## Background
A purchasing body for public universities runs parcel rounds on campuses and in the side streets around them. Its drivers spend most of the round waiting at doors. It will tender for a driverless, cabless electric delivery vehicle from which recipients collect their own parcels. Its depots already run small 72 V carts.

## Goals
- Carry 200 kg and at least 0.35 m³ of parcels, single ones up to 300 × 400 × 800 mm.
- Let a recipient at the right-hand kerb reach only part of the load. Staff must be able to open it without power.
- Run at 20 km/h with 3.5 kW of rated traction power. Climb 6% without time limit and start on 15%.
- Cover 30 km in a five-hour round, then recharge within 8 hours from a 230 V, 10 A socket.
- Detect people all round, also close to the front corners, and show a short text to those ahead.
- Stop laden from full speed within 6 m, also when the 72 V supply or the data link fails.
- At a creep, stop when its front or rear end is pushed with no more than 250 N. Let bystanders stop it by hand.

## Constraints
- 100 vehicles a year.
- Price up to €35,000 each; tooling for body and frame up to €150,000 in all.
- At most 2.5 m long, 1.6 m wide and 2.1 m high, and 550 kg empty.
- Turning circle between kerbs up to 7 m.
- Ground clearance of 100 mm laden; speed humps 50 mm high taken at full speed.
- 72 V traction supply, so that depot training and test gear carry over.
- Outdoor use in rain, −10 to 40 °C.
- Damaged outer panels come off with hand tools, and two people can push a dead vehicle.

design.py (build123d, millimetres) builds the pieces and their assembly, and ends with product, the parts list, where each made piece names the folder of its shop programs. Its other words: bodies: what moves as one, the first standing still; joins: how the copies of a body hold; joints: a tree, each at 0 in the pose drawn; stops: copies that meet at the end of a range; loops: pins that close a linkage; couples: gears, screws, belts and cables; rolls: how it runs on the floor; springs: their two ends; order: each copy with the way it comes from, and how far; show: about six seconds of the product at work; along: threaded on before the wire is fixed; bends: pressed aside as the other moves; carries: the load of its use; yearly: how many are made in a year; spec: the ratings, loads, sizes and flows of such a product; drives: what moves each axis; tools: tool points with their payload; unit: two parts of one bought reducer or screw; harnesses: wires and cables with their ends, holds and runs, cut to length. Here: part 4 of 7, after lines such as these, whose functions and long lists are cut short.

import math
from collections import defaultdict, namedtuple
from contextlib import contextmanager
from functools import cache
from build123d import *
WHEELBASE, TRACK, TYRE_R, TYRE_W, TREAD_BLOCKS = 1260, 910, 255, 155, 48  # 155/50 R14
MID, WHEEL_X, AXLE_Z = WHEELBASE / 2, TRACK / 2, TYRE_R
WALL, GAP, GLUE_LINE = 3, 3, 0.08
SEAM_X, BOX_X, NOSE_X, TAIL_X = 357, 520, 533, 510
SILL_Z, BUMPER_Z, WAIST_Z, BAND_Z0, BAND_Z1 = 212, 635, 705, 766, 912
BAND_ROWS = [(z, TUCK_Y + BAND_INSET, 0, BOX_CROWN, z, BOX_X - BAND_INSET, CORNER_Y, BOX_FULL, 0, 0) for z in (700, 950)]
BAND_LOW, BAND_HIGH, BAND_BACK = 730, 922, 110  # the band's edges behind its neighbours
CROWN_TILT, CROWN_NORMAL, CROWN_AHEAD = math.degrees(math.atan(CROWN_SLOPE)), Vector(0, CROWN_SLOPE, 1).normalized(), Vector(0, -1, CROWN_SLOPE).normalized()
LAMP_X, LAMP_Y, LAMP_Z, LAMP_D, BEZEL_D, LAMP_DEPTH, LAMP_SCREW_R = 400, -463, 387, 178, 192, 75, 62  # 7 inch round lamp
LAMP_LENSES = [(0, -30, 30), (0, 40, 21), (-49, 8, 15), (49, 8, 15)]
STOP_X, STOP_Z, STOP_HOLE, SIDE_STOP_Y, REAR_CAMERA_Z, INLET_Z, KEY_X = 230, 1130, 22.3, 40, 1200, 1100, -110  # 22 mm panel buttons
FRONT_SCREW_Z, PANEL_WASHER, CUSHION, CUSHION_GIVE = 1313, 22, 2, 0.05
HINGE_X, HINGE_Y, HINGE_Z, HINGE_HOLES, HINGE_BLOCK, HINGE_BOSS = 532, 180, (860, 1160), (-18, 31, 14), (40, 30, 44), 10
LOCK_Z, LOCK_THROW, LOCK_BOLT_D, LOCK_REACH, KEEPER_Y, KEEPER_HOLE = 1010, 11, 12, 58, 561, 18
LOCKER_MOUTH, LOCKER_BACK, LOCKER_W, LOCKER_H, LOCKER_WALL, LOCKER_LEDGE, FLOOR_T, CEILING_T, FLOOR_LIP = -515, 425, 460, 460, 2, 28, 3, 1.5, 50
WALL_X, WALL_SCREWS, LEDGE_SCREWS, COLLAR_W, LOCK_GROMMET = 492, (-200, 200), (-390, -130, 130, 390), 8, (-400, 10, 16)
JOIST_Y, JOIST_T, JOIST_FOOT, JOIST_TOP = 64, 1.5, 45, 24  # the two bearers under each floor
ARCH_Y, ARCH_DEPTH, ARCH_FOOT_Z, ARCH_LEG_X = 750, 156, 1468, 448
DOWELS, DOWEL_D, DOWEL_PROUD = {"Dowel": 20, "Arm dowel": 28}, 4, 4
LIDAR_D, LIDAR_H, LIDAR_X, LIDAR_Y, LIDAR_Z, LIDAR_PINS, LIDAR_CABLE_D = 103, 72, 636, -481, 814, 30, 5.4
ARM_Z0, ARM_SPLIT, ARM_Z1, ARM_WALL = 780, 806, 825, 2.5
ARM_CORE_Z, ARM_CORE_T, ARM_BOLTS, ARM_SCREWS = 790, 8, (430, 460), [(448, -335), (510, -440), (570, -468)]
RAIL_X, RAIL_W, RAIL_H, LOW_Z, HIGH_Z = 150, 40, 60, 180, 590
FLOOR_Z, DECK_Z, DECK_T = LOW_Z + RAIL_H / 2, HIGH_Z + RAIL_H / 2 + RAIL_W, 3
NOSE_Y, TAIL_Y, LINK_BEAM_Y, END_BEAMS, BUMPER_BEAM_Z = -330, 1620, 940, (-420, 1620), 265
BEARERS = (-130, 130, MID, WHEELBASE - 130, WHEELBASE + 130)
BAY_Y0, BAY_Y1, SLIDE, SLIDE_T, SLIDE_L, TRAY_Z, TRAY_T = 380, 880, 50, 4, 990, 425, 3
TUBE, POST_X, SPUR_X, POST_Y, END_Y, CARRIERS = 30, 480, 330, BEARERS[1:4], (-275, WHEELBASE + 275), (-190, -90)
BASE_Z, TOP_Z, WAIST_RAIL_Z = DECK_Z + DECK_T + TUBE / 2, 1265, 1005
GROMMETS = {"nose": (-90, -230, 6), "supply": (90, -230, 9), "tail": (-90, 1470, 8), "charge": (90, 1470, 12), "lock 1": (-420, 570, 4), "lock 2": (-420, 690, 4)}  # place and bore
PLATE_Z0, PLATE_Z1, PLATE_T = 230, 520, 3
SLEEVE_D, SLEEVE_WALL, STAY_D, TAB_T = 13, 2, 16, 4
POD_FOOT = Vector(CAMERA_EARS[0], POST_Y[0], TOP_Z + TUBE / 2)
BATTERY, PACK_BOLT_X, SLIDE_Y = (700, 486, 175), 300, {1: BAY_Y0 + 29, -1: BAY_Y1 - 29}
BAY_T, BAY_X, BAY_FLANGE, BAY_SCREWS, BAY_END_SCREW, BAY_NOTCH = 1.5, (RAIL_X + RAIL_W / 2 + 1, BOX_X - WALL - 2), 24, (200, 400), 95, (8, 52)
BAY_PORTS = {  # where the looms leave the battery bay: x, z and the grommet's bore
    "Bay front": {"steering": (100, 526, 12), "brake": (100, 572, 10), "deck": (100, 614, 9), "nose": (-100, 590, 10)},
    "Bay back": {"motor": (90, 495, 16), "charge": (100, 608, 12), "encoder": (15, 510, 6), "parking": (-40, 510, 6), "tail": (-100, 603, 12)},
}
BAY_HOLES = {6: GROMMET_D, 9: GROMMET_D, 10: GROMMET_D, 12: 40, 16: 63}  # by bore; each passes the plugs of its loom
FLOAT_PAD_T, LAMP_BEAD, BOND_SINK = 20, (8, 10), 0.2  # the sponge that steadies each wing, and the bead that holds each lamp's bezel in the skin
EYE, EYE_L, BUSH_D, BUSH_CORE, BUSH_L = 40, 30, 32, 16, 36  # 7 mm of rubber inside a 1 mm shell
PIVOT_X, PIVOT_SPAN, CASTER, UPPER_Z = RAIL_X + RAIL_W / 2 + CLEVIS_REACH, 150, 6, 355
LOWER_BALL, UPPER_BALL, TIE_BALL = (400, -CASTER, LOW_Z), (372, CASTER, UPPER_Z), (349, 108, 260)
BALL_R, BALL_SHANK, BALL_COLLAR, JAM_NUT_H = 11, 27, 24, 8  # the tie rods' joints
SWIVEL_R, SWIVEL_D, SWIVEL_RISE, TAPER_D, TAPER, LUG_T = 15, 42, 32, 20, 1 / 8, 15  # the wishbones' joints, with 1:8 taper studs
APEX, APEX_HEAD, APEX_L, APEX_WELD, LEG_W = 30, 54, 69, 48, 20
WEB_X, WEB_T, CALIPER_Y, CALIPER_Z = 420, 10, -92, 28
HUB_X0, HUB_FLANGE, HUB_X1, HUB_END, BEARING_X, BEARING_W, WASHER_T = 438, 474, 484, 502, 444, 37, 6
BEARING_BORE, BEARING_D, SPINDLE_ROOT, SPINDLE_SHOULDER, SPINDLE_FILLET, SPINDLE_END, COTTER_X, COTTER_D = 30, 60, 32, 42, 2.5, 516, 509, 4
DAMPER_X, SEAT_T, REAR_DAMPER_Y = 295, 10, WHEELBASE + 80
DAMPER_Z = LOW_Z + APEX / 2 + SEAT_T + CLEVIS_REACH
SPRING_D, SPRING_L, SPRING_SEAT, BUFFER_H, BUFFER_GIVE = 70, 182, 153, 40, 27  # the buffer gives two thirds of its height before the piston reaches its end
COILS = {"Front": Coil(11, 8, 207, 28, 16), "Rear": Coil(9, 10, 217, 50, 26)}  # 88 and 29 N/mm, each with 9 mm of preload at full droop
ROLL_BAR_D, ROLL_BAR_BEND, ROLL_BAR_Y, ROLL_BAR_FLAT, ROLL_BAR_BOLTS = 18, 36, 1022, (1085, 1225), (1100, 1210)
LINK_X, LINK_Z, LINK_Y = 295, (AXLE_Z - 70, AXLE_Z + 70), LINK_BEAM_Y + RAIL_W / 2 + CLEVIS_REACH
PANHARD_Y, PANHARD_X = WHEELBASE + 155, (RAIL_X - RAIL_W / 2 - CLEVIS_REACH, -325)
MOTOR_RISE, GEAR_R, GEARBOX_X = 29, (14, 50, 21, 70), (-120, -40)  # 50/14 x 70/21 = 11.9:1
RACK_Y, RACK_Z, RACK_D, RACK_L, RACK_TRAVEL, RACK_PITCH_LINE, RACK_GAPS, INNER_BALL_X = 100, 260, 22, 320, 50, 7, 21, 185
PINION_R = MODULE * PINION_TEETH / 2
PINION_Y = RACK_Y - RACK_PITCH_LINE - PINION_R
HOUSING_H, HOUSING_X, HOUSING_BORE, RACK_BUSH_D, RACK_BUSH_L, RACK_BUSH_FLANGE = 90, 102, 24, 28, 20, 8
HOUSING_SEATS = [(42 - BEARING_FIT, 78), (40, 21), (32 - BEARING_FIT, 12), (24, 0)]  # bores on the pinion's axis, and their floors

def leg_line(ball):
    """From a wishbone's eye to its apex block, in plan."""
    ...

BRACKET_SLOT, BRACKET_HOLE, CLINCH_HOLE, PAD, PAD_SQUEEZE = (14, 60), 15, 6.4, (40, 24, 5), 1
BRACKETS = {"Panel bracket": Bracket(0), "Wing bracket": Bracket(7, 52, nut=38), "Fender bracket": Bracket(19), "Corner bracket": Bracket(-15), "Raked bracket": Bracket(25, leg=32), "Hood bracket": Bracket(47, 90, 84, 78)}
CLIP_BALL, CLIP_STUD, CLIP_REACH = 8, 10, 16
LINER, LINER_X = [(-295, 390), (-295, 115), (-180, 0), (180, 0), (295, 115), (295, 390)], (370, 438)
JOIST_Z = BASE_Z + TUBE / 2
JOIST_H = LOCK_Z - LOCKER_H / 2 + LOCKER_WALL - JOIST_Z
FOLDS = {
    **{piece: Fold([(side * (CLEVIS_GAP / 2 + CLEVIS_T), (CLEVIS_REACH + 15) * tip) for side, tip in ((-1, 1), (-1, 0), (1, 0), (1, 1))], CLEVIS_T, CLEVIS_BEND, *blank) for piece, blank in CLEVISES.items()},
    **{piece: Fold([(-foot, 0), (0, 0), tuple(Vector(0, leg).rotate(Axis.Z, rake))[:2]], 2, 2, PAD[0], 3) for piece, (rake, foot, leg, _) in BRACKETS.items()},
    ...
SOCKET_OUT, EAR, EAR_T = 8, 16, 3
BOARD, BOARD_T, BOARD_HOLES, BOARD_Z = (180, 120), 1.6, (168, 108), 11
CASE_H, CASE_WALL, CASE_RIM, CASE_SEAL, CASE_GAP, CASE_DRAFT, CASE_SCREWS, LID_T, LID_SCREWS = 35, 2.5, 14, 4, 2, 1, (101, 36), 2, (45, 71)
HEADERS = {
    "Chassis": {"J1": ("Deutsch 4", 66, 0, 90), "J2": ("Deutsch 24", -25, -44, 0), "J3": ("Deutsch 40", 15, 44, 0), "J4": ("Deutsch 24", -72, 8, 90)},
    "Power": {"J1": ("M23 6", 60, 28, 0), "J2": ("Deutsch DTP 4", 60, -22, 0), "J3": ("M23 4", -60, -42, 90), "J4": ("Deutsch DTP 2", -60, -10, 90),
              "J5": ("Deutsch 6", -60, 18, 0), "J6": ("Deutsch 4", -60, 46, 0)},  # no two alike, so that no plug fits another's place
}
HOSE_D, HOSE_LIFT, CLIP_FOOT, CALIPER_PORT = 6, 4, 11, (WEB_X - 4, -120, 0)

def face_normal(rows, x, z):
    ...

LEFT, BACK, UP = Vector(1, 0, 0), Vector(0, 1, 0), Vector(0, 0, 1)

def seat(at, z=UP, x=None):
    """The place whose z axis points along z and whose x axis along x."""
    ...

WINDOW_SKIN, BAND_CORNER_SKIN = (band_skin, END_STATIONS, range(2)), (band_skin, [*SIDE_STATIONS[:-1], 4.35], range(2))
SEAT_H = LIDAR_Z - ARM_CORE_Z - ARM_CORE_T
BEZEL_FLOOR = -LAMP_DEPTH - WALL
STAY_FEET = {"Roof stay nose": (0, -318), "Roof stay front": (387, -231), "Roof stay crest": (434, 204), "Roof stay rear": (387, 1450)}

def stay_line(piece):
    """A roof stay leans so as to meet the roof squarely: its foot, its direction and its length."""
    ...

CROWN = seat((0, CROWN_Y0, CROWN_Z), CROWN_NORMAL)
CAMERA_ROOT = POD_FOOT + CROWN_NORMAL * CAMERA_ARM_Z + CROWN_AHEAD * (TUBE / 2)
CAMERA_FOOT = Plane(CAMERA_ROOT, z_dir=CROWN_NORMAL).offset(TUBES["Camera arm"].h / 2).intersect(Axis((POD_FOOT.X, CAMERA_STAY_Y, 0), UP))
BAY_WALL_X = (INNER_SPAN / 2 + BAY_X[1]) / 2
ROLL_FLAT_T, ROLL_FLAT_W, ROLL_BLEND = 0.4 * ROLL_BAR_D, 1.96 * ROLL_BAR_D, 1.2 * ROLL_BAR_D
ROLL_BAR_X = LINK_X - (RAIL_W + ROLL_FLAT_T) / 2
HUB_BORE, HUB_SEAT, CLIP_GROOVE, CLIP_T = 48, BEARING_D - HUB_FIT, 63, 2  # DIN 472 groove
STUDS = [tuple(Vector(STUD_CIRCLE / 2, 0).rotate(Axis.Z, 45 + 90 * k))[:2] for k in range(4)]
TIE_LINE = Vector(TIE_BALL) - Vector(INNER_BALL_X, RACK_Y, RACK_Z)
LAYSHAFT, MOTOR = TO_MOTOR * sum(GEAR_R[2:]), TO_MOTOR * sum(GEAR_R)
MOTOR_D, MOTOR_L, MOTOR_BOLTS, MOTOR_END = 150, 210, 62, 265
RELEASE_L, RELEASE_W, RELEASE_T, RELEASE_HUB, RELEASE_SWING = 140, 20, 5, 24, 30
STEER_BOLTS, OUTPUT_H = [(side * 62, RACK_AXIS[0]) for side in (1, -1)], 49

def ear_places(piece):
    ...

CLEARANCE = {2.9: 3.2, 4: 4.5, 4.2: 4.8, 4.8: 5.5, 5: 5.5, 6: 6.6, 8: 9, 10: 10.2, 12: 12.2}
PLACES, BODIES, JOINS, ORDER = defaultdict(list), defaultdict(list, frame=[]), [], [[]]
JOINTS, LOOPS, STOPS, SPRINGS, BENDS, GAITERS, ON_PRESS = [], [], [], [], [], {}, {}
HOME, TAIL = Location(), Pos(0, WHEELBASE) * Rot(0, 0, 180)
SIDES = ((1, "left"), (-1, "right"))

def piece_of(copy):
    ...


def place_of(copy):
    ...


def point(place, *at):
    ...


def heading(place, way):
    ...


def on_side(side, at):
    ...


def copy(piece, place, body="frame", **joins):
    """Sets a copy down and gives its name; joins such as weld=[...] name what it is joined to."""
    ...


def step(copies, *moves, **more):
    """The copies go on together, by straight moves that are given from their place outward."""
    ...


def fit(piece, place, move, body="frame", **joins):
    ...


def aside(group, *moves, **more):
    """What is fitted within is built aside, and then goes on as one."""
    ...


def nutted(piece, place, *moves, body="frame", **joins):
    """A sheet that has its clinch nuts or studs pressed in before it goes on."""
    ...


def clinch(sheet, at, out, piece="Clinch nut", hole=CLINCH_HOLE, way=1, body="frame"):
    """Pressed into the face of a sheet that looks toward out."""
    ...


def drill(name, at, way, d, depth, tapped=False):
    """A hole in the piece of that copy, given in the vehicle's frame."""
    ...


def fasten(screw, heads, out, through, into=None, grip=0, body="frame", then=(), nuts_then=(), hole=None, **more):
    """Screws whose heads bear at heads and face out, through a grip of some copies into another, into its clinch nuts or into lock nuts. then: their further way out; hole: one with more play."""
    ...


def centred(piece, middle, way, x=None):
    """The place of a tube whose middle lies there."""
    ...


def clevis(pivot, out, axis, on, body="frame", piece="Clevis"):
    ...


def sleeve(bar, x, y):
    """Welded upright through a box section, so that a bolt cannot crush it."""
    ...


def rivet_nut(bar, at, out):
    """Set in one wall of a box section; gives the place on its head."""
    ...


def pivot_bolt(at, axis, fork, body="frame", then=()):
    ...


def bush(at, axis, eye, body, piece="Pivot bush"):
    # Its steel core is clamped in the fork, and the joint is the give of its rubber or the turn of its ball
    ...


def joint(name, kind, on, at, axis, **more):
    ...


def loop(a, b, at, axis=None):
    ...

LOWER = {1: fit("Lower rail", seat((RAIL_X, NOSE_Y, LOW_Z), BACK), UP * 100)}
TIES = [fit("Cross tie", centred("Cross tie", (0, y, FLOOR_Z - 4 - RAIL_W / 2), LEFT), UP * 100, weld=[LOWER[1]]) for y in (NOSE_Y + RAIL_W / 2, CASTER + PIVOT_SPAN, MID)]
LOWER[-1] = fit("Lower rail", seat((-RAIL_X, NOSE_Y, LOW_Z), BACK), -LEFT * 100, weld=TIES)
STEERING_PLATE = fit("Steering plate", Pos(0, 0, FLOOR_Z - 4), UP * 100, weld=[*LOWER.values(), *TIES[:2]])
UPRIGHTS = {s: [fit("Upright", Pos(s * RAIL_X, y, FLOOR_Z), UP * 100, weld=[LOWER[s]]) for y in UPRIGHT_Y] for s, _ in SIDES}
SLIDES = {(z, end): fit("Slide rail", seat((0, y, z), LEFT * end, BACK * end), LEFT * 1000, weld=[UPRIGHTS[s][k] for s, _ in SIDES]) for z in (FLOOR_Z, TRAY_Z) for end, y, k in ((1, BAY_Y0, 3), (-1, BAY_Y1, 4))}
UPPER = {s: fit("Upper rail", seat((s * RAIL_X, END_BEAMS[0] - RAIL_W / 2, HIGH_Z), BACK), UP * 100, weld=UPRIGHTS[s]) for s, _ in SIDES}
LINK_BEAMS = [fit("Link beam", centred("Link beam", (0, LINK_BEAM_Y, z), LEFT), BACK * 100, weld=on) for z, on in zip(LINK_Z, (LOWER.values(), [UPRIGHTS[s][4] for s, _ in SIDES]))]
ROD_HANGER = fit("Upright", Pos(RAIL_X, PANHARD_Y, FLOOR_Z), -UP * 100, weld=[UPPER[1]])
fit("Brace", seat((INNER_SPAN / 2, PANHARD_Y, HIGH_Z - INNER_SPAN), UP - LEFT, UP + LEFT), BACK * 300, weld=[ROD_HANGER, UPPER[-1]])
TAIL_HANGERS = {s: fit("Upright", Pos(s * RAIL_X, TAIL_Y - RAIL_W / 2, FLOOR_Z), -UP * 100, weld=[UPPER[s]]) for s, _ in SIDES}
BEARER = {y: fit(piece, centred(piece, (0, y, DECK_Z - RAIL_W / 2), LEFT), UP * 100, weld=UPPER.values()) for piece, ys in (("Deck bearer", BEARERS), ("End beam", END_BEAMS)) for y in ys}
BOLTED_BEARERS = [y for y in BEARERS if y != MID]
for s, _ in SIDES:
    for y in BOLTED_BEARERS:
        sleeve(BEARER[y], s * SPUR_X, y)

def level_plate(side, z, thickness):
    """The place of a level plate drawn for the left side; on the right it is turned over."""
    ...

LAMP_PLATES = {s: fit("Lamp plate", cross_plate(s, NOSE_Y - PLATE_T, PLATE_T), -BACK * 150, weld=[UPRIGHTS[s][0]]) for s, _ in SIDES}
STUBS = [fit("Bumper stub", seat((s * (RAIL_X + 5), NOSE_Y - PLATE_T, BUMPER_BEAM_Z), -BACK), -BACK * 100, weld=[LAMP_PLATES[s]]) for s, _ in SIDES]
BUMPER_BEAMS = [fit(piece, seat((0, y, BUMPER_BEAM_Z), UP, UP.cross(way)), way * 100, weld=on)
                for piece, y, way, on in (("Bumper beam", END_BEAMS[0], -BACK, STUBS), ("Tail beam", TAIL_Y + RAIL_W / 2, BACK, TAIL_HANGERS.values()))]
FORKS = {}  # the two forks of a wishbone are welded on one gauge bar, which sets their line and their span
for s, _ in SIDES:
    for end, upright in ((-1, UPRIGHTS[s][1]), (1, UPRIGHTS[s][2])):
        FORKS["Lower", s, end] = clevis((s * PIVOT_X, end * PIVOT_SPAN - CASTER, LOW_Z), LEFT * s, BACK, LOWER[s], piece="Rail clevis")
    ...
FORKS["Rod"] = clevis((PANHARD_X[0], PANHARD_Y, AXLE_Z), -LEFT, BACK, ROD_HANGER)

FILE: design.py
def steering_gear():
    place, rack_at = Pos(0, PINION_Y, FLOOR_Z), Vector(0, RACK_Y, RACK_Z)
    turning = place * Rot(0, 0, 90)
    with aside("steering gear", UP * 15, LEFT * 700):
        housing = fit("Rack housing", place, UP * 100)
        bushes = [fit("Rack bush", seat(rack_at + LEFT * s * HOUSING_X, LEFT * s, UP), LEFT * s * 40, press=[housing]) for s, _ in SIDES]
        step([copy("Pinion foot outer", place * Pos(0, 0, HOUSING_SEATS[2][1]), press=[housing]), foot := copy("Pinion foot inner", place * Pos(0, 0, HOUSING_SEATS[2][1]), "steering")], UP * 100)
        rack = fit("Rack", Pos(rack_at), LEFT * 300, "rack")
        pinion = fit("Pinion", turning, UP * 100, "steering", press=[foot])
        step([copy("Pinion neck outer", place * Pos(0, 0, HOUSING_SEATS[0][1]), press=[housing]), copy("Pinion neck inner", place * Pos(0, 0, HOUSING_SEATS[0][1]), "steering", press=[pinion])], UP * 60)
        fit("Key", turning, BACK * 20, "steering")
        for (s, _), stop in zip(SIDES, bushes):
            socket = fit("Axial socket", seat(rack_at + LEFT * s * INNER_BALL_X, LEFT * s), LEFT * s * 30, "rack")
            ORDER[-1][-1]["put"].append(stud := copy("Axial stud", seat(rack_at + LEFT * s * INNER_BALL_X, on_side(s, TIE_LINE)), f"{dict(SIDES)[s]} tie rod"))
            drill(rack, rack_at + LEFT * s * RACK_L / 2, -LEFT * s, 12, 22, True)
            GAITERS[s] = fit("Rack gaiter", place_of(stop), LEFT * s * 150, crimp=[stop])
            BENDS.append([GAITERS[s], stud])  # the gaiter's small end is clipped to the inner joint, which folds it as the rack moves
            STOPS.append({"joint": "rack", "at": -s * RACK_TRAVEL, "between": [socket, stop]})
    fasten("Housing bolt", [(x, RACK_Y, FLOOR_Z - 4) for x in (-85, -45, 45, 85)], -UP, [STEERING_PLATE], housing)
    top = Pos(0, 0, HOUSING_H)
    step([motor := copy("Steering motor", place * top), output := copy("Steering output", turning * top, "steering")], UP * 60, BACK * 30, UP * 100)
    fasten("Flange bolt", [point(place * top, x, y, 10) for x, y in STEER_BOLTS], UP, [motor], housing)
    fasten("Centre screw", [point(place * top, 0, 0, OUTPUT_H)], UP, [output], pinion, body="steering")
    joint("steering", "hinge", "frame", place.position, UP, range=[-LOCK_ANGLE, LOCK_ANGLE])
    joint("rack", "slide", "frame", rack_at, LEFT, range=[-RACK_TRAVEL, RACK_TRAVEL])


LOCK_ANGLE = math.degrees(RACK_TRAVEL / PINION_R)
BRAKE_UNIT = fit("Brake unit", Pos(0, -235, FLOOR_Z), [UP * 90, -BACK * 400])
fasten("Flange bolt", [point(place_of(BRAKE_UNIT), x, y, 8) for x in (58, -58) for y in (30, -30)], UP, [BRAKE_UNIT, STEERING_PLATE], grip=12)
HOSE_CLIPS = defaultdict(list)
for s, _ in SIDES:
    for base, at, face, foot in (*((STEERING_PLATE, (118, y, FLOOR_Z), UP, -LEFT * s) for y in (-20, 130)), *((LOWER[s], (RAIL_X + RAIL_W / 2, y, LOW_Z + CLIP_FOOT), LEFT * s, -UP) for y in (330, 490, 650, 810))):
        hole, on_plate = on_side(s, at) + foot * CLIP_FOOT, base == STEERING_PLATE
        hole = hole if on_plate else rivet_nut(base, hole, face)
        HOSE_CLIPS[s].append(clip := fit("Hose clip", seat(hole - foot * CLIP_FOOT, face, foot), face * 20))
        fasten("Rail screw" if on_plate else "Body screw", [hole + face * 2], face, [clip], base if on_plate else None)
steering_gear()


def ball_joint(centre, toward, out, body, knuckle):
    """Screwed in to length, and locked by its jam nut."""
    with aside(f"{body} joint", out * 30):
        step([copy("Ball socket", seat(centre, toward, out), body), copy("Ball stud", seat(centre, toward), knuckle)], UP * 50)
        fit("Jam nut", seat(centre - out * BALL_SHANK, out, BACK), -out * 35, body)


def wishbone(level, ball, s, hand):
    """Welded from an apex block, two legs and two eyes; its ball stud points at the knuckle."""
    body, knuckle, out, toward = f"{hand} {level.lower()} wishbone", f"{hand} knuckle", LEFT * s, UP if level == "Lower" else -UP
    centre, line = on_side(s, ball), Vector(0, *ball[1:])
    pivots = {end: Vector(s * PIVOT_X, end * PIVOT_SPAN) + line for end in (1, -1)}
    fork = None
    with aside(body, *([] if level == "Lower" else [UP * 50]), out * 400):
        apex, legs, eyes = fit("Apex block", seat(centre, toward, out), UP * 50, body), [], {}
        for end, pivot in pivots.items():
            a, b = (Vector(s * p.X, end * p.Y) + line for p in leg_line(ball))
            legs.append(fit(f"{level} leg", seat(a, b - a, -BACK * end), UP * 50, body, weld=[apex]))
            eyes[end] = fit("Eye", seat(pivot, BACK * end, out), UP * 50, body, weld=legs[-1:])
        if level == "Lower":
            pad = fit("Damper seat", seat((s * DAMPER_X, ball[1], LOW_Z + APEX / 2), UP, out), UP * 50, body, weld=legs)
            fork = clevis((s * DAMPER_X, ball[1], DAMPER_Z), UP, BACK, pad, body)
        for end, pivot in pivots.items():
            bush(pivot, BACK * end, eyes[end], body)
        step([copy("Swivel socket", seat(centre, toward), body, press=[apex]), copy("Swivel stud", seat(centre, toward), knuckle)], -toward * 100)
    for end, pivot in pivots.items():
        pivot_bolt(pivot, BACK * end, FORKS[level, s, end], then=[-toward * 100])
    return fork

def damper(axle, s, hand, y, carrier):
    """A coil-over damper, hung on the frame by its head."""
    foot, head = Vector(s * DAMPER_X, y, DAMPER_Z), Vector(s * PIVOT_X, y, HIGH_Z)
    name, way, stroke = f"{hand} {axle.lower()} damper", (head - foot).normalized(), [-COILS[axle].rebound, COILS[axle].bump]
    place = seat(foot, way, LEFT * s)
    with aside(name, (LEFT * s + UP * 0.5) * (400 if axle == "Front" else 60), LEFT * s * 400):
        step([tube_ := copy(f"{axle} damper", place, name), rod_ := copy(f"{axle} damper rod", place, f"{name} rod")], UP * 50)
        BENDS.append([fit("Bump buffer", place, way * 70, f"{name} rod", press=[rod_]), tube_])
        spring = fit(f"{axle} spring", place * Pos(0, 0, SPRING_SEAT), way * 200)
        bush(foot, BACK, tube_, name, "Damper bearing")
        bush(head, BACK, fit("Damper head", place, way * 40, f"{name} rod"), f"{name} rod", "Damper bearing")
    pivot_bolt(head, BACK, FORKS[axle, s])
    if axle == "Front":
        joint(f"{name} rod", "hinge", "frame", head, BACK, range=[-3, 3])
    else:
        joint(f"{name} rod", "ball", "frame", head, BACK, range=[-5, 5])
    joint(name, "slide", f"{name} rod", foot, way, range=stroke)
    loop(name, carrier, foot, BACK if axle == "Front" else None)
    STOPS.extend({"joint": name, "at": end, "between": [tube_, rod_]} for end in stroke)
    SPRINGS.append({"copy": spring, "from": [name, list(foot + way * SPRING_SEAT)], "to": [f"{name} rod", list(foot + way * (SPRING_SEAT + SPRING_L))]})


def brake_and_wheel(s, y, carrier, fixed, turning):
    out, centre = LEFT * s, Vector(0, y, AXLE_Z)
    axle = seat(centre, out)
    fit("Brake disc", axle, out * 100, turning)
    caliper = fit("Caliper", seat(centre, UP * s, out), [-BACK * 40, out * 150], fixed)
    fasten("Caliper bolt", [centre + (s * WEB_X, CALIPER_Y, z) for z in (CALIPER_Z, -CALIPER_Z)], -out, [carrier], caliper, body=fixed)
    WHEELS.append((axle, out, turning))


WHEELS = []


def front_corner(s, hand):
    out, centre, knuckle, wheel = LEFT * s, Vector(0, 0, AXLE_Z), f"{hand} knuckle", f"{hand} front wheel"
    lower, upper, tie = (f"{hand} {name}" for name in ("lower wishbone", "upper wishbone", "tie rod"))
    axle = seat(centre, out)
    fork = wishbone("Lower", LOWER_BALL, s, hand)
    damper("Front", s, hand, -CASTER, lower)
    pivot_bolt((s * DAMPER_X, -CASTER, DAMPER_Z), -BACK, fork, lower)
    inner, outer, along = Vector(s * INNER_BALL_X, RACK_Y, RACK_Z), on_side(s, TIE_BALL), on_side(s, TIE_LINE).normalized()
    tie_rod = fit("Tie rod", seat(inner + along * BALL_SHANK, along, BACK), [along * 26, BACK * 60], tie)
    BENDS.append([GAITERS[s], tie_rod])
    ball_joint(outer, UP, along, tie, knuckle)
    swivels = ("Lower lug", on_side(s, LOWER_BALL), UP), ("Upper lug", on_side(s, UPPER_BALL), -UP)
    with aside(knuckle, UP * 45, out * 300):
        web = fit("Knuckle web", seat((s * (WEB_X + WEB_T / 2) - WEB_T / 2, 0, AXLE_Z), LEFT), UP * 50, knuckle)
        drill(web, centre + LEFT * (s * (WEB_X + WEB_T / 2) + WEB_T / 2), -LEFT, SPINDLE_ROOT, WEB_T)
        spindle = fit("Spindle", axle, out * 40, knuckle, weld=[web])
        arm = fit("Steering arm", level_plate(s, outer.Z + BALL_COLLAR, WEB_T), -out * 50, knuckle, weld=[web])
        for piece, ball, way in swivels:
            fit(piece, seat(ball + way * SWIVEL_RISE, way, out), -out * 80, knuckle, weld=[web])
        with aside(f"{hand} hub", out * 90):
            hub = fit("Hub", axle, out * 50, wheel)
            step([copy("Wheel stud", axle * Pos(x, y, HUB_FLANGE), wheel, press=[hub]) for x, y in STUDS], -out * 70)
            step([copy("Wheel bearing outer", axle * Pos(0, 0, BEARING_X), wheel, press=[hub]), copy("Wheel bearing inner", axle * Pos(0, 0, BEARING_X), knuckle)], -out * 60)
            fit("Circlip", axle * Pos(0, 0, BEARING_X - CLIP_T), -out * 20, wheel, snap=[hub])
        fit("Spindle washer", axle * Pos(0, 0, BEARING_X + BEARING_W), out * 50, knuckle)
        fit("Lock nut M16", axle * Pos(0, 0, BEARING_X + BEARING_W + WASHER_T), out * 50, knuckle)
        fit("Cotter pin", axle * seat((0, 0, COTTER_X), LEFT), [heading(axle, LEFT) * 26, out * 50], knuckle, press=[spindle])
    wishbone("Upper", UPPER_BALL, s, hand)
    drill(arm, outer + UP * BALL_COLLAR, UP, CLEARANCE[12], WEB_T)
    fit("Lock nut M12", Pos(outer + UP * (BALL_COLLAR + WEB_T)), [UP * 20, BACK * 100], knuckle)
    for _, ball, way in swivels:
        fit("Lock nut M16", seat(ball + way * (SWIVEL_RISE + LUG_T), way, BACK), [way * 24, -BACK * 220], knuckle)
    brake_and_wheel(s, 0, web, knuckle, wheel)
    joint(lower, "hinge", "frame", (s * PIVOT_X, -CASTER, LOW_Z), -BACK * s, range=[-9, 16])  # the damper's stroke ends these two ranges
    joint(upper, "hinge", "frame", (s * PIVOT_X, CASTER, UPPER_Z), -BACK * s, range=[-11, 19])
    joint(knuckle, "ball", lower, on_side(s, LOWER_BALL), UP, range={"tilt": [-24, 24], "lean": [-24, 24], "turn": [-35, 35]})
    joint(tie, "ball", "rack", inner, along, range=[-25, 25])
    joint(wheel, "hinge", knuckle, centre + out * WHEEL_X, LEFT)
    loop(knuckle, upper, on_side(s, UPPER_BALL))
    loop(tie, knuckle, outer)


for s, hand in SIDES:
    front_corner(s, hand)


BUSH_GIVE = {"tilt": [-7, 7], "lean": [-7, 7], "turn": [-13, 13]}  # the rear axle's joints and loops are rubber bushes, not balls


def link(piece, body, a, b, axis, forks, move, sleeves=()):
    """A tube with a bushed eye at each end, between the frame at a and the rear axle at b."""
    a, b = Vector(a), Vector(b)
    way = (b - a).normalized()
    with aside(body, move):
        bar = fit(piece, seat(a + way * (EYE / 2), way), UP * 50, body)
        eyes = [fit("Eye", seat(end, axis, toward), UP * 50, body, weld=[bar]) for end, toward in ((a, way), (b, -way))]
        for y in sleeves:
            foot = Vector(a.X, y, a.Z) - axis * (RAIL_W / 2)
            drill(bar, foot, axis, SLEEVE_D + 0.2, RAIL_W)
            fit("Long sleeve", seat(foot, axis), axis * 60, body, weld=[bar])
        for end, eye in zip((a, b), eyes):
            bush(end, axis, eye, body)
    pivot_bolt(a, axis, forks[0])
    pivot_bolt(b, axis, forks[1], "rear axle")
    joint(body, "ball", "frame", a, axis, range=BUSH_GIVE)


def rear_axle():
    centre, body = Vector(0, WHEELBASE, AXLE_Z), "rear axle"
    motor_seat = seat(centre + MOTOR + LEFT * GEARBOX_X[1], LEFT)
    for s, hand in SIDES:
        damper("Rear", s, hand, REAR_DAMPER_Y, body)
    with aside(body, -UP * 400):
        housing = copy("Axle housing", Pos(centre), body)
        step([housing, copy("Layshaft", seat(centre + LAYSHAFT, LEFT), "layshaft"), pinion := copy("Input pinion", seat(centre + MOTOR, LEFT), "rotor"),
              *(copy(f"Half shaft {hand}", seat(centre, LEFT * s), f"{hand} rear wheel") for s, hand in SIDES)], UP * 50)
        step([stator := copy("Motor stator", motor_seat, body), copy("Motor rotor", motor_seat, "rotor"), lever := copy("Brake release", motor_seat, "brake release")], LEFT * 40, UP * 200)
        for b in (1, -1):
            fasten("Flange bolt", [point(motor_seat, a * MOTOR_BOLTS, b * MOTOR_BOLTS, 12) for a in (1, -1)], LEFT, [stator], housing, body=body, then=[UP * b * 100])
    for s, hand in SIDES:
        for z, level, piece, move, sleeves in zip(LINK_Z, ("lower", "upper"), ("Lower link", "Trailing link"), (-UP * 100, UP * 100), (ROLL_BAR_BOLTS, ())):
            name, end = f"{hand} {level} link", (s * LINK_X, WHEELBASE, z)
            link(piece, name, (s * LINK_X, LINK_Y, z), end, LEFT * s, (FORKS["Link", s, z], housing), move, sleeves)
            if name == "left lower link":
                joint(body, "ball", name, end, LEFT, range=BUSH_GIVE)
            else:
                loop(name, body, end)
    link("Lateral rod", "lateral rod", *((x, PANHARD_Y, AXLE_Z) for x in PANHARD_X), BACK, (FORKS["Rod"], housing), -UP * 150)
    loop("lateral rod", body, (PANHARD_X[1], PANHARD_Y, AXLE_Z))
    roll_bar = fit("Anti roll bar", Pos(0, 0, LINK_Z[0]), -UP * 100)
    SPRINGS.append({"copy": roll_bar, **{end: [f"{hand} lower link", [s * ROLL_BAR_X, ROLL_BAR_FLAT[1], LINK_Z[0]]] for end, (s, hand) in zip(("from", "to"), SIDES)}})
    for s, hand in SIDES:
        fasten("Link bolt", [(s * (ROLL_BAR_X - ROLL_FLAT_T / 2), y, LINK_Z[0]) for y in ROLL_BAR_BOLTS], -LEFT * s, [roll_bar], grip=ROLL_FLAT_T + RAIL_W, body=f"{hand} lower link", then=[-UP * 80], nuts_then=[-UP * 80])
        pivot_bolt((s * DAMPER_X, REAR_DAMPER_Y, DAMPER_Z), BACK, housing, body)
        brake_and_wheel(s, WHEELBASE, housing, body, f"{hand} rear wheel")
        joint(f"{hand} rear wheel", "hinge", body, centre + LEFT * s * WHEEL_X, LEFT)
    joint("layshaft", "hinge", body, centre + LAYSHAFT + LEFT * sum(GEARBOX_X) / 2, LEFT)
    joint("rotor", "hinge", body, motor_seat.position, LEFT)
    joint("brake release", "hinge", body, point(motor_seat, 0, 0, MOTOR_END + RELEASE_T / 2), LEFT, range=[0, RELEASE_SWING], holds_by=[lever, stator])
    STOPS.extend({"joint": "brake release", "at": at, "between": [lever, stator]} for at in (0, RELEASE_SWING))


rear_axle()
UNDER_RAILS = [rivet_nut(LOWER[s], (s * RAIL_X, y, LOW_Z - RAIL_H / 2), -UP) for s, _ in SIDES for y in (-270, 60, 480, 860)]
UNDERTRAY = fit("Undertray", Pos(0, 0, UNDER_RAILS[0].Z - 2), -UP * 100)
fasten("Body screw", [at - UP * 2 for at in UNDER_RAILS], -UP, [UNDERTRAY])

# Sheets shut the battery bay against spray and hands. It breathes over the upper rails, high behind its rear walls.
BAY_WALLS, BAY_GROMMETS, BAY_FLOORS, SLIDE_SCREW_Z = [], {}, {}, {z: z + 0.6 * SLIDE for z in (FLOOR_Z, TRAY_Z)}
for piece, y in zip(BAY_PORTS, (BAY_Y0, LINK_BEAM_Y - RAIL_W / 2)):
    BAY_WALLS.append(wall := nutted(piece, seat((0, y, 0), -BACK, UP), UP * 560))
    for base, z in [(SLIDES[z, 1], at) for z, at in SLIDE_SCREW_Z.items()] if y == BAY_Y0 else zip(LINK_BEAMS, LINK_Z):
        fasten("Bay screw", [(s * BAY_END_SCREW, y - BAY_T, z) for s, _ in SIDES], -BACK, [wall], base, hole=5.5, then=[-BACK * 120, UP * 500])
    for name, (x, z, d) in BAY_PORTS[piece].items():
        drill(wall, Vector(x, y, z), -BACK, BAY_HOLES[d], BAY_T)
        BAY_GROMMETS[name] = fit(f"Bay grommet {d}", seat((x, y, z), -BACK), -BACK * 20, snap=[wall])
for s, _ in SIDES:
    for end, y in ((1, BAY_Y0), (-1, BAY_Y1)):
        BAY_WALLS.append(wall := nutted("Bay wall", seat((s * BAY_WALL_X, y + (s - end) * BAY_T / 2, 0), -BACK * s, UP), LEFT * s * 450))
        for z, at in SLIDE_SCREW_Z.items():
            fasten("Bay screw", [(s * x, y - end * BAY_T, at) for x in BAY_SCREWS], -BACK * end, [wall], SLIDES[z, end], hole=5.5)
    BAY_FLOORS[s] = fit("Bay floor", level_plate(s, FLOOR_Z - BAY_T, BAY_T), [-UP * 3, LEFT * s * 400])
    for end, y in SLIDE_Y.items():
        fasten("Bay screw", [(s * x, y, FLOOR_Z - BAY_T) for x in BAY_SCREWS], -UP, [BAY_FLOORS[s]], SLIDES[FLOOR_Z, end], hole=5.5)


def unit(piece, place, base):
    up = heading(place, UP)
    name = fit(piece, place, up * 150)
    fasten("Plate screw", [point(place, x, y, EAR_T) for x, y in ear_places(piece)], up, [name], base, EAR_T + DECK_T)
    return name


HEADER_COPIES = {}


def cased_board(name, place, tray):
    def corners(x, y, z):
        return [point(place, a * x, b * y, z) for a in (1, -1) for b in (1, -1)]
    with aside(f"{name.lower()} case", UP * 100):
        case = fit("Board case", place, UP * 50)
        with aside(f"{name.lower()} board", UP * 50):
            board = fit(f"{name} board", place * Pos(0, 0, BOARD_Z), UP * 50)
            for ref, (plug, x, y, turn) in HEADERS[name].items():
                HEADER_COPIES[name, ref] = fit(f"Header {plug}", place * Pos(x, y, BOARD_Z + BOARD_T) * Rot(0, 0, turn), UP * 50, solder=[board])
        fasten("Board screw", corners(BOARD_HOLES[0] / 2, BOARD_HOLES[1] / 2, BOARD_Z + BOARD_T), UP, [], case)
        fit("Case seal", place * Pos(0, 0, CASE_H - CASE_GAP), UP * 50, glue=[case])
        cover = fit(f"{name} lid", place * Pos(0, 0, CASE_H), UP * 50)
        fasten("Sheet screw", corners(*LID_SCREWS, CASE_H + LID_T), UP, [cover], case)
    fasten("Case screw", corners(*CASE_SCREWS, CASE_H + LID_T), UP, [cover, case], tray, LID_T + CASE_H + TRAY_T)
    return cover


# The pack and, above it, the electrical tray slide in from the kerb side, and are screwed from below.
PACK = fit("Battery", Pos(0, MID, FLOOR_Z + SLIDE_T), -LEFT * 1000)
for end, y in SLIDE_Y.items():
    fasten("Pack bolt", [(s * PACK_BOLT_X, y, FLOOR_Z) for s, _ in SIDES], -UP, [SLIDES[FLOOR_Z, end]], PACK, SLIDE_T)
TRAY_TOP = TRAY_Z + SLIDE_T + TRAY_T
with aside("electrical tray", -LEFT * 1100):
    TRAY = nutted("Electrical tray", Pos(0, MID, TRAY_Z + SLIDE_T), UP * 50)
    for piece, x, y in (("Contactor box", -245, 700), ("Motor controller", 20, 700), ("Converter", 235, 730), ("Buffer battery", 398, 730)):
        unit(piece, Pos(x, y, TRAY_TOP), TRAY)
    cased_board("Chassis", Pos(93, 485, TRAY_TOP), TRAY)
    POWER_LID = cased_board("Power", Pos(341, 485, TRAY_TOP), TRAY)
    FUSE_CAP = fit("Fuse cap", place_of(POWER_LID), UP * 30, snap=[POWER_LID])
for end, y in SLIDE_Y.items():
    fasten("Plate screw", [(x, y, TRAY_Z) for x in (-380, 420)], -UP, [SLIDES[TRAY_Z, end]], TRAY, SLIDE_T + TRAY_T)

DECK_TOP = DECK_Z + DECK_T
DECK = nutted("Deck", Pos(0, 0, DECK_Z), UP * 100)
for y in (*END_BEAMS, BEARERS[0], BEARERS[-1]):
    fasten("Sheet screw", [(x, y, DECK_TOP) for x in (-270, 0, 270)], UP, [DECK], BEARER[y])
for wall in BAY_WALLS:
    fasten("Plate screw", [point(place_of(wall), DECK_TOP, s * BAY_END_SCREW, BAY_FLANGE - 10) for s, _ in SIDES], UP, [DECK], wall, DECK_T + BAY_T, hole=7)
DECK_GROMMETS = {name: fit(f"Grommet {d}", Pos(x, y, DECK_Z), UP * 30, snap=[DECK]) for name, (x, y, d) in GROMMETS.items()}
unit("Computer", Pos(-175, 30, DECK_TOP), DECK)
unit("Router", Pos(65, 55, DECK_TOP), DECK)
unit("Inertial unit", Pos(240, 60, DECK_TOP), DECK)
unit("Charger", Pos(40, 1290, DECK_TOP) * Rot(0, 0, 180), DECK)
RECEIVER = unit("Receiver", Pos(-190, 1310, DECK_TOP) * Rot(0, 0, 180), DECK)  # outside the metal bay, where its aerials are not screened
SOUNDER = unit("Sounder", Pos(-20, 1572, DECK_Z) * Rot(0, 180, 0), DECK)
EARTH_STUD = clinch(DECK, (220, 1330, DECK_Z), -UP, "Earth stud", 5, -1)
fit("Lock nut M5", place_of(EARTH_STUD) * Pos(0, 0, DECK_T + 1), UP * 20)

# Upper frame: welded and coated aside, then bolted down through the deck.
CROSS, SPURS, ENDS, LONG, STAYS = {}, {}, {}, {}, []


def frame_level(z, side_piece, posts=defaultdict(list)):
    """One level of rails, each welded to its neighbours and to the posts under it."""
    for s, _ in SIDES:
        LONG[z, s] = fit(side_piece, centred(side_piece, (s * POST_X, MID, z), BACK), UP * 100, weld=posts[s] + [CROSS[z, y] for y in POST_Y if s < 0])
        for y in POST_Y * (s > 0):
            CROSS[z, y] = fit("Cross rail", centred("Cross rail", (0, y, z), LEFT), UP * 100, weld=[LONG[z, s]])
    for end, y in zip(END_Y, POST_Y[::2]):
        for s, _ in SIDES:
            SPURS[z, s, end] = fit("Spur rail", centred("Spur rail", (s * SPUR_X, (end + y) / 2, z), BACK if end < y else -BACK), UP * 100, weld=[CROSS[z, y]])
        ENDS[z, end] = fit("End rail", centred("End rail", (0, end, z), LEFT), UP * 100, weld=posts[end] + [SPURS[z, s, end] for s, _ in SIDES])


DISPLAY_RAIL_Z = ARM_CORE_Z - TUBE / 2
with aside("upper frame", UP * 300):
    frame_level(BASE_Z, "Sill rail")
    for s, _ in SIDES:
        for y, rail in zip(BOLTED_BEARERS, (SPURS[BASE_Z, s, END_Y[0]], CROSS[BASE_Z, POST_Y[0]], CROSS[BASE_Z, POST_Y[2]], SPURS[BASE_Z, s, END_Y[1]])):
            sleeve(rail, s * SPUR_X, y)
    POSTS = {(s, y): fit("Side post", seat((s * POST_X, y, BASE_Z + TUBE / 2), UP, LEFT * s), UP * 100, weld=[LONG[BASE_Z, s]]) for s, _ in SIDES for y in POST_Y}
    HINGE_BLOCKS = {(name, z): fit("Hinge block", seat((WALL - BOX_X + HINGE_BLOCK[0] / 2, y + way * (TUBE + HINGE_BLOCK[1]) / 2, z), UP * way), -LEFT * 100, weld=[POSTS[-1, y]])
                    for name, y, way in (("front", POST_Y[0], 1), ("rear", POST_Y[2], -1)) for z in HINGE_Z}
    END_POSTS = {y: [fit("End post", Pos(s * SPUR_X, y, BASE_Z + TUBE / 2), UP * 100, weld=[ENDS[BASE_Z, y]]) for s, _ in SIDES] for y in END_Y}
    WAIST = {(y, z): fit("Waist rail", centred("Waist rail", (0, y, z), LEFT), BACK * (y - MID) / 9, weld=END_POSTS[y]) for y, z in ((END_Y[0], DISPLAY_RAIL_Z), *((y, WAIST_RAIL_Z) for y in END_Y))}
    CARRIER = {}
    for y in CARRIERS:
        stubs = [fit("Carrier stub", Pos(s * SPUR_X, y, BASE_Z + TUBE / 2), UP * 100, weld=[SPURS[BASE_Z, s, END_Y[0]]]) for s, _ in SIDES]
        CARRIER[y] = fit("Arm carrier", centred("Arm carrier", (0, y, DISPLAY_RAIL_Z), LEFT), UP * 100, weld=stubs)
        for x in (*ARM_BOLTS, *(-x for x in ARM_BOLTS)):
            sleeve(CARRIER[y], x, y)
    frame_level(TOP_Z, "Cant rail", {**END_POSTS, **{s: [POSTS[s, y] for y in POST_Y] for s, _ in SIDES}})
    ARCH_RAIL = fit("Arch rail", centred("Arch rail", (0, ARCH_Y, TOP_Z), LEFT), UP * 100, weld=[LONG[TOP_Z, s] for s, _ in SIDES])
    for s, _ in SIDES:
        sleeve(ARCH_RAIL, s * ARCH_LEG_X, ARCH_Y)
        for piece, rail, toward in zip(STAY_FEET, (ENDS[TOP_Z, END_Y[0]], SPURS[TOP_Z, s, END_Y[0]], LONG[TOP_Z, s], SPURS[TOP_Z, s, END_Y[1]]), (BACK, -LEFT * s, LEFT * s, -LEFT * s)):
            foot, way, length = stay_line(piece)
            if s > 0 or foot.X:
                tab = fit("Stay tab", seat(on_side(s, foot) - UP * TAB_T, UP, toward), UP * 50, weld=[rail])
                stay = fit(piece, seat(on_side(s, foot), on_side(s, way), UP), UP * 50, weld=[tab])
                STAYS.append((stay, on_side(s, foot + way * length), on_side(s, way), "Rear roof" if foot.Y > MID else "Roof"))
    POD_POSTS, CAMERA_STAYS = [], []
    for s, _ in SIDES:  # the camera stands on the frame, clear of the roof and the pod
        POD_POSTS.append(fit("Pod post", seat(on_side(s, POD_FOOT), CROWN_NORMAL, BACK), UP * 50, weld=[CROSS[TOP_Z, POST_Y[0]]]))
        arm = fit("Camera arm", seat(on_side(s, CAMERA_ROOT), CROWN_AHEAD), CROWN_AHEAD * 50, weld=POD_POSTS[-1:])
        CAMERA_STAYS.append(fit("Camera stay", seat(on_side(s, CAMERA_FOOT), UP, BACK), UP * 50, weld=[arm]))
    POD_PLATE = fit("Pod plate", CROWN * Pos(0, 0, -WALL - TAB_T), UP * 50, weld=POD_POSTS)
for s, _ in SIDES:
    for y in BOLTED_BEARERS:
        fasten("Frame bolt", [(s * SPUR_X, y, BASE_Z + TUBE / 2)], UP, [DECK], grip=TUBE + DECK_T + RAIL_W, then=[UP * 60, -BACK * 25 - LEFT * s * 60])

LOCKERS, FLOORS, CEILINGS, LOCK_GROMMETS = (("front", lambda y: y, BACK), ("rear", lambda y: WHEELBASE - y, -BACK)), [], [], []


def locker(y, inward):
    """A closed cell, its floor level with the sill. Its sheets slide in from the left and only lap one another and the posts, so that none has to fit between two faces."""
    walls, bearers, x, drop, hole = [], [], *LOCK_GROMMET
    centre, half = Vector(0, y((POST_Y[0] + MID) / 2), LOCK_Z), LOCKER_H / 2 - LOCKER_WALL
    for side in (BACK, -BACK):  # two channels from sill rail to sill rail cut the floor's span to a third
        bearers.append(nutted("Floor bearer", seat(Vector(0, centre.Y, JOIST_Z) + side * JOIST_Y, side, UP), LEFT * 1100))
        for s, _ in SIDES:
            fasten("Sheet screw", [place_of(bearers[-1]).position + side * (JOIST_FOOT - 11) + (s * POST_X, 0, JOIST_T)], UP, bearers[-1:], LONG[BASE_Z, s], hole=7)
    for piece, post, face in (("Bulkhead", y(POST_Y[0]), inward), ("Divider", MID, -inward)):
        middle = Vector(0, post, LOCK_Z) + face * (TUBE / 2)
        walls.append((wall := nutted(piece, seat(middle, face, LEFT.cross(face)), face * 4, LEFT * 1100), middle, face))
    at = middle + (x, 0, face.Y * drop)
    drill(wall, at, face, hole, LOCKER_WALL)
    LOCK_GROMMETS.append(fit("Wall grommet", seat(at, face), [face * 20, -LEFT * 200], snap=[wall]))
    for piece, up, sheets in (("Locker floor", UP, FLOORS), ("Locker ceiling", -UP, CEILINGS)):
        sheets.append(nutted(piece, seat(centre - up * half, up), LEFT * 1100))
        for wall, middle, face in walls:
            heads = [middle + face * (LOCKER_LEDGE - 11) + LEFT * x + up * (FOLDS[piece].t - half) for x in LEDGE_SCREWS]
            fasten("Plate screw", heads, up, sheets[-1:], wall, FOLDS[piece].t + LOCKER_WALL, hole=7, then=[-LEFT * 1000])
    for bearer in bearers:
        heads = [point(place_of(bearer), JOIST_H + FLOOR_T, x, JOIST_TOP - 10) for x in LEDGE_SCREWS[::3]]
        fasten("Plate screw", heads, UP, FLOORS[-1:], bearer, FLOOR_T + JOIST_T, hole=7, then=[-LEFT * 1000])
    for (wall, middle, face), post in zip(walls, (y(POST_Y[0]), MID)):
        for s, _ in SIDES:
            fasten("Sheet screw", [middle + face * LOCKER_WALL + (s * POST_X, 0, z) for z in WALL_SCREWS], face, [wall], POSTS[s, post], hole=7, then=[LEFT * s * 100])
    heads = [centre + (LOCKER_BACK - FLOOR_T, across, FLOOR_LIP - 12 - half) for across in (-180, 0, 180)]
    fasten("Plate screw", heads, -LEFT, FLOORS[-1:], CEILINGS[-1], FLOOR_T + CEILING_T, hole=7, then=[-LEFT * 1000])
    for edge in (BACK, -BACK):
        fit("Edge trim", seat(centre + edge * (LOCKER_W / 2) + (LOCKER_BACK, 0, FLOOR_LIP / 2), LEFT, edge.cross(LEFT)), edge * 20, clamp=CEILINGS[-1:])
        ON_PRESS[CEILINGS[-1]].append(ORDER[-1].pop())


for _, y, inward in LOCKERS:
    locker(y, inward)
SIGN = fit("Display", Pos(0, END_Y[0] - TUBE / 2, DISPLAY_RAIL_Z), -BACK * 200)
fasten("Sheet screw", [(x, END_Y[0], ARM_CORE_Z + 2) for x in (-270, -150, 150, 270)], UP, [SIGN], WAIST[END_Y[0], DISPLAY_RAIL_Z], then=[UP * 130, -BACK * 100])


# A mount: what it is screwed to, where, the way that face looks and the way to the panel. On a hanging mount, the leg turns back past that face.
Mount = namedtuple("Mount", "base at face toward piece through hanging", defaults=("Panel bracket", (), False))
BRACKET_T = FOLDS["Panel bracket"].t


def gap_to(skin, place, starts, way):
    """How far some points lie from the inside of a skin along way, on average."""
    surface, us, vs = skin
    starts, way, gaps = [point(place.inverse(), *start) for start in starts], heading(place.inverse(), way), []
    stations = [(side * (u - 0.3), v + 0.5) for side in (1, -1) for u in us if u > 0 for v in vs[:-1]]
    u, v = min(stations, key=lambda station: (surface(*station) - starts[0] - way * 40).length)
    for start in starts:
        for _ in range(7):
            here = surface(u, v)
            across, up = (surface(u + 1e-4, v) - here) * 1e4, (surface(u, v + 1e-4) - here) * 1e4
            normal = across.cross(up)
            miss = start - here + normal.normalized() * WALL
            u, v = (old + min(max(change.dot(way) / normal.dot(way), -0.5), 0.5) for old, change in ((u, miss.cross(up)), (v, across.cross(miss))))
        gaps.append(-miss.dot(way))
    return sum(gaps) / len(gaps)


def pad_seats(piece):
    """The places of the pads along a bracket's leg."""
    tip = Vector(FOLDS[piece].line[2][0], 0, FOLDS[piece].line[2][1])
    return [seat(tip - tip.normalized() * PAD[1] * (k + 0.5), BACK.cross(tip), BACK) for k in range(BRACKETS[piece].leg // PAD[1])]


def screw_down(bracket, mount):
    """Through the bracket's slot into its base, or through the base into the bracket's nut."""
    base, at, face, toward, piece, through, _ = mount
    kind, head, way_out = piece_of(base), [Vector(at) + face * BRACKET_T], [face * 27]
    if BRACKETS[piece].nut:
        under = point(place_of(bracket), -BRACKETS[piece].nut, 0, -PLATE_T)
        from_below = [-toward * 70, -UP * 450] if kind == "Lamp plate" else []  # between the plate and the wheel arch's liner
        fasten("Security screw", [under], -face, [base], bracket, PLATE_T + BRACKET_T, then=from_below, hole=10)
    elif "liner" in kind:
        fasten("Cover screw", head, face, [], base, BRACKET_T + FOLDS[kind].t, then=way_out)
    elif base == DECK:
        fasten("Plate screw", head, face, [], base, BRACKET_T + DECK_T, then=way_out)
    elif kind == "Slide rail":
        fasten("Skirt screw" if through else "Rail screw", head, face, through, base, BRACKET_T + BAY_T * len(through), then=way_out)
    elif kind == "Side post" and toward.X < 0:  # through the locker's mouth
        fasten("Sheet screw", head, face, through, base, then=[face * 80, toward * 250])
    else:
        fasten("Sheet screw", head, face, through, base, then=way_out)


def standoff(mount, skin, place, gap):
    """A bracket that stays on the frame, a clinch nut in its leg and a gap to the skin. Gives it and the place on the leg."""
    start, hole = seat(mount.at, mount.face, mount.toward), seat((0, 0, BRACKET_HOLE), LEFT)
    home = start * Pos(gap_to(skin, place, [(start * hole).position], heading(start, LEFT)) - gap, 0)
    screw_down(name := nutted(mount.piece, home, mount.face * 15), mount)
    return name, home * hole

@contextmanager
def hung(piece, place, skin, move, mounts=(), clips=(), screwed=(), skin_place=None, soft=False):
    """A panel, and what is fitted to it within, on bonded brackets, on ball clips and on tamper-proof screws from outside. soft: it floats on its brackets."""
    skin_place, studs, brackets = skin_place or place, [], []
    cushion, thickness = ("Float pad", FLOAT_PAD_T) if soft else ("Bonding pad", PAD[2])
    for clip in clips:
        holder, leg = standoff(clip, skin, skin_place, CLIP_REACH)
        clinch(holder, point(leg, 0, 0, -BRACKET_T), heading(leg, -UP))
        studs.append(fit("Clip stud", leg, heading(leg, UP) * 15))
    for holder, leg in screwed:
        fit("Panel washer", leg, heading(leg, UP) * 15, glue=[holder])
    with aside(f"{piece.lower()} {len(PLACES[piece]) + 1}", move):
        shell = fit(piece, place, move)
        for mount in mounts:
            start = seat(Vector(mount.at) + mount.face * BRACKET_T * mount.hanging, -mount.face if mount.hanging else mount.face, mount.toward)
            way, pads = heading(start, LEFT), pad_seats(mount.piece)
            faces = [[point(start * pad, a * PAD[0] / 2, b * PAD[1] / 2, thickness - PAD_SQUEEZE) for a in (1, 0, -1) for b in (1, 0, -1)] for pad in pads]
            home = start * Pos(min(gap_to(skin, skin_place, face, way) for face in faces), 0)
            pads = [fit(cushion, home * pad, -way * 20, glue=[shell]) for pad in pads]
            brackets.append((nutted if BRACKETS[mount.piece].nut else fit)(mount.piece, home, -way * 20, glue=pads))
        for stud in studs:
            fit("Clip socket", place_of(stud), heading(place_of(stud), -UP) * 20, glue=[shell], snap=[stud])
        yield shell
    for bracket, mount in zip(brackets, mounts):
        screw_down(bracket, mount)
    for holder, leg in screwed:
        fasten("Security screw", [point(leg, 0, 0, CUSHION + WALL)], heading(leg, UP), [shell], holder, CUSHION + WALL + BRACKET_T, hole=9)


def hang(*panel_and_mounts, **more):
    with hung(*panel_and_mounts, **more) as shell:
        return shell


def panel_mounted(piece, shell, at, out):
    """A fitting in a 22 mm hole, with its nut behind."""
    drill(shell, at + out, -out, STOP_HOLE, WALL + 2)
    fit(piece, seat(at, out), out * 60)
    fit("Panel nut", seat(at - out * (WALL + 0.07), -out), -out * 60)


def lidar(place, base, dowel, grip, raised=False):
    """Clocked by two dowels that are pressed into its base and pass through its seat, and drawn down by one screw from below."""
    pins, sunk = [point(place, 0, side * LIDAR_PINS, 0) for side in (1, -1)], DOWELS[dowel] - DOWEL_PROUD
    step([copy(dowel, Pos(pin - UP * sunk), press=[base]) for pin in pins], UP * 40)
    seats = [fit("Lidar seat", place * Pos(0, 0, -SEAT_H), UP * 50)] if raised else []
    step([name := copy("Lidar", place), copy("Lidar window", place)], UP * 60)
    for pin in pins:
        drill(base, pin - UP * SEAT_H * raised, -UP, DOWEL_D, ARM_CORE_T if raised else sunk + 1)
        drill(name, pin, UP, DOWEL_D + 0.1, DOWEL_PROUD + 2)
        for spacer in seats:
            drill(spacer, pin, -UP, DOWEL_D + 0.1, SEAT_H)
    fasten("Centre screw", [place.position - UP * grip], -UP, [*seats, base], name, grip)


for (s, _), post in zip(SIDES, END_POSTS[END_Y[0]]):
    fit("Glazing bead", seat((0, 0, (BAND_LOW + BAND_HIGH) / 2), UP * s, LEFT * s), -BACK * 50, glue=[post, "Band window-1"])
with hung("Band window", HOME, WINDOW_SKIN, -BACK * 300, [Mount(WAIST[END_Y[0], DISPLAY_RAIL_Z], (x, END_Y[0] - 3, DISPLAY_RAIL_Z - TUBE / 2), -UP, face_normal(BAND_ROWS, x, BAND_Z0)) for x in (110, -110)]) as window:
    fit("Cowl strip", HOME, -BACK * 60, glue=[window])
for s, hand in SIDES:
    hang(f"Band corner {hand}", HOME, BAND_CORNER_SKIN, LEFT * s * 250,
         [Mount(CARRIER[y], (s * 472, y + TUBE / 2, DISPLAY_RAIL_Z - 6), BACK, LEFT * s, piece) for y, piece in zip(CARRIERS, ("Corner bracket", "Panel bracket"))])
    core = fit("Arm core", level_plate(s, ARM_CORE_Z, ARM_CORE_T), -BACK * 300)
    for y in CARRIERS:
        fasten("Long bolt", [(s * x, y, ARM_CORE_Z + ARM_CORE_T) for x in ARM_BOLTS], UP, [core], grip=ARM_CORE_T + TUBE, nuts_then=[-LEFT * s * 65, BACK * 50])
    lidar(seat((s * LIDAR_X, LIDAR_Y, LIDAR_Z), UP, LEFT * s), core, "Arm dowel", SEAT_H + ARM_CORE_T, raised=True)
for k, (s, hand) in enumerate(SIDES, 1):
    tray, cover = fit(f"Arm tray {hand}", HOME, [-UP * 30, (LEFT * s - BACK) * 200]), fit(f"Arm lid {hand}", HOME, UP * 150)
    fasten("Arm screw", [(s * x, y, ARM_Z0 + 5) for x, y in ARM_SCREWS], -UP, [tray, f"Arm core-{k}"], cover)


LINERS, LINER_TOP = {}, DECK_Z - RAIL_W
for s, hand in SIDES:
    for end, (name, y, inward) in enumerate(LOCKERS):
        LINERS[s, end] = liner = nutted(f"Rear liner {hand}" if end else "Front liner", seat((s * LINER_X[end], y(0), LINER_TOP), -UP, BACK if end else BACK * s), -UP * 22, LEFT * s * 400)
        for at in BEARERS[:2]:
            if name == "front":  # room for the nuts of the frame bolts
                drill(liner, (s * SPUR_X, at, LINER_TOP), -UP, 24, 2)
            fasten("Sheet screw", [(s * x, y(at), LINER_TOP - 2) for x in (365, 470)], -UP, [liner], BEARER[y(at)])


def wing_mount(end, s):
    """Steadies a wing of the bumper (0) or of the tail shell (1) at its seam."""
    out = LEFT * s
    if end:
        return Mount(DECK, (s * 455, 1444, DECK_TOP), UP, out + BACK * 0.22, "Raked bracket")
    return Mount(LAMP_PLATES[s], (s * 490, NOSE_Y - PLATE_T, 490), -BACK, out + UP * 0.04, "Wing bracket")


LAMP_SCREWS = {}


def headlamp(s, hand, shell):
    """It rides in the skin, so that a push on it reaches the contact strips too."""
    lamp_seat = seat((s * LAMP_X, LAMP_Y, LAMP_Z), -BACK)
    bead = fit(f"Lamp bead {hand}", HOME, BACK * 100, glue=[shell])
    bezel = fit("Lamp bezel", lamp_seat, -BACK * 100, glue=[bead])
    step([lamp := copy("Headlamp", lamp_seat), copy("Lamp ring", lamp_seat), *(copy(f"Lamp lens {2 * r}", lamp_seat * Pos(x, y)) for x, y, r in LAMP_LENSES)], -BACK * 100)
    LAMP_SCREWS[s] = [point(lamp_seat * Rot(0, 0, 90 + 120 * k), LAMP_SCREW_R, 0, BEZEL_FLOOR) for k in range(3)]
    fasten("Lamp screw", LAMP_SCREWS[s], BACK, [bezel], lamp, WALL)
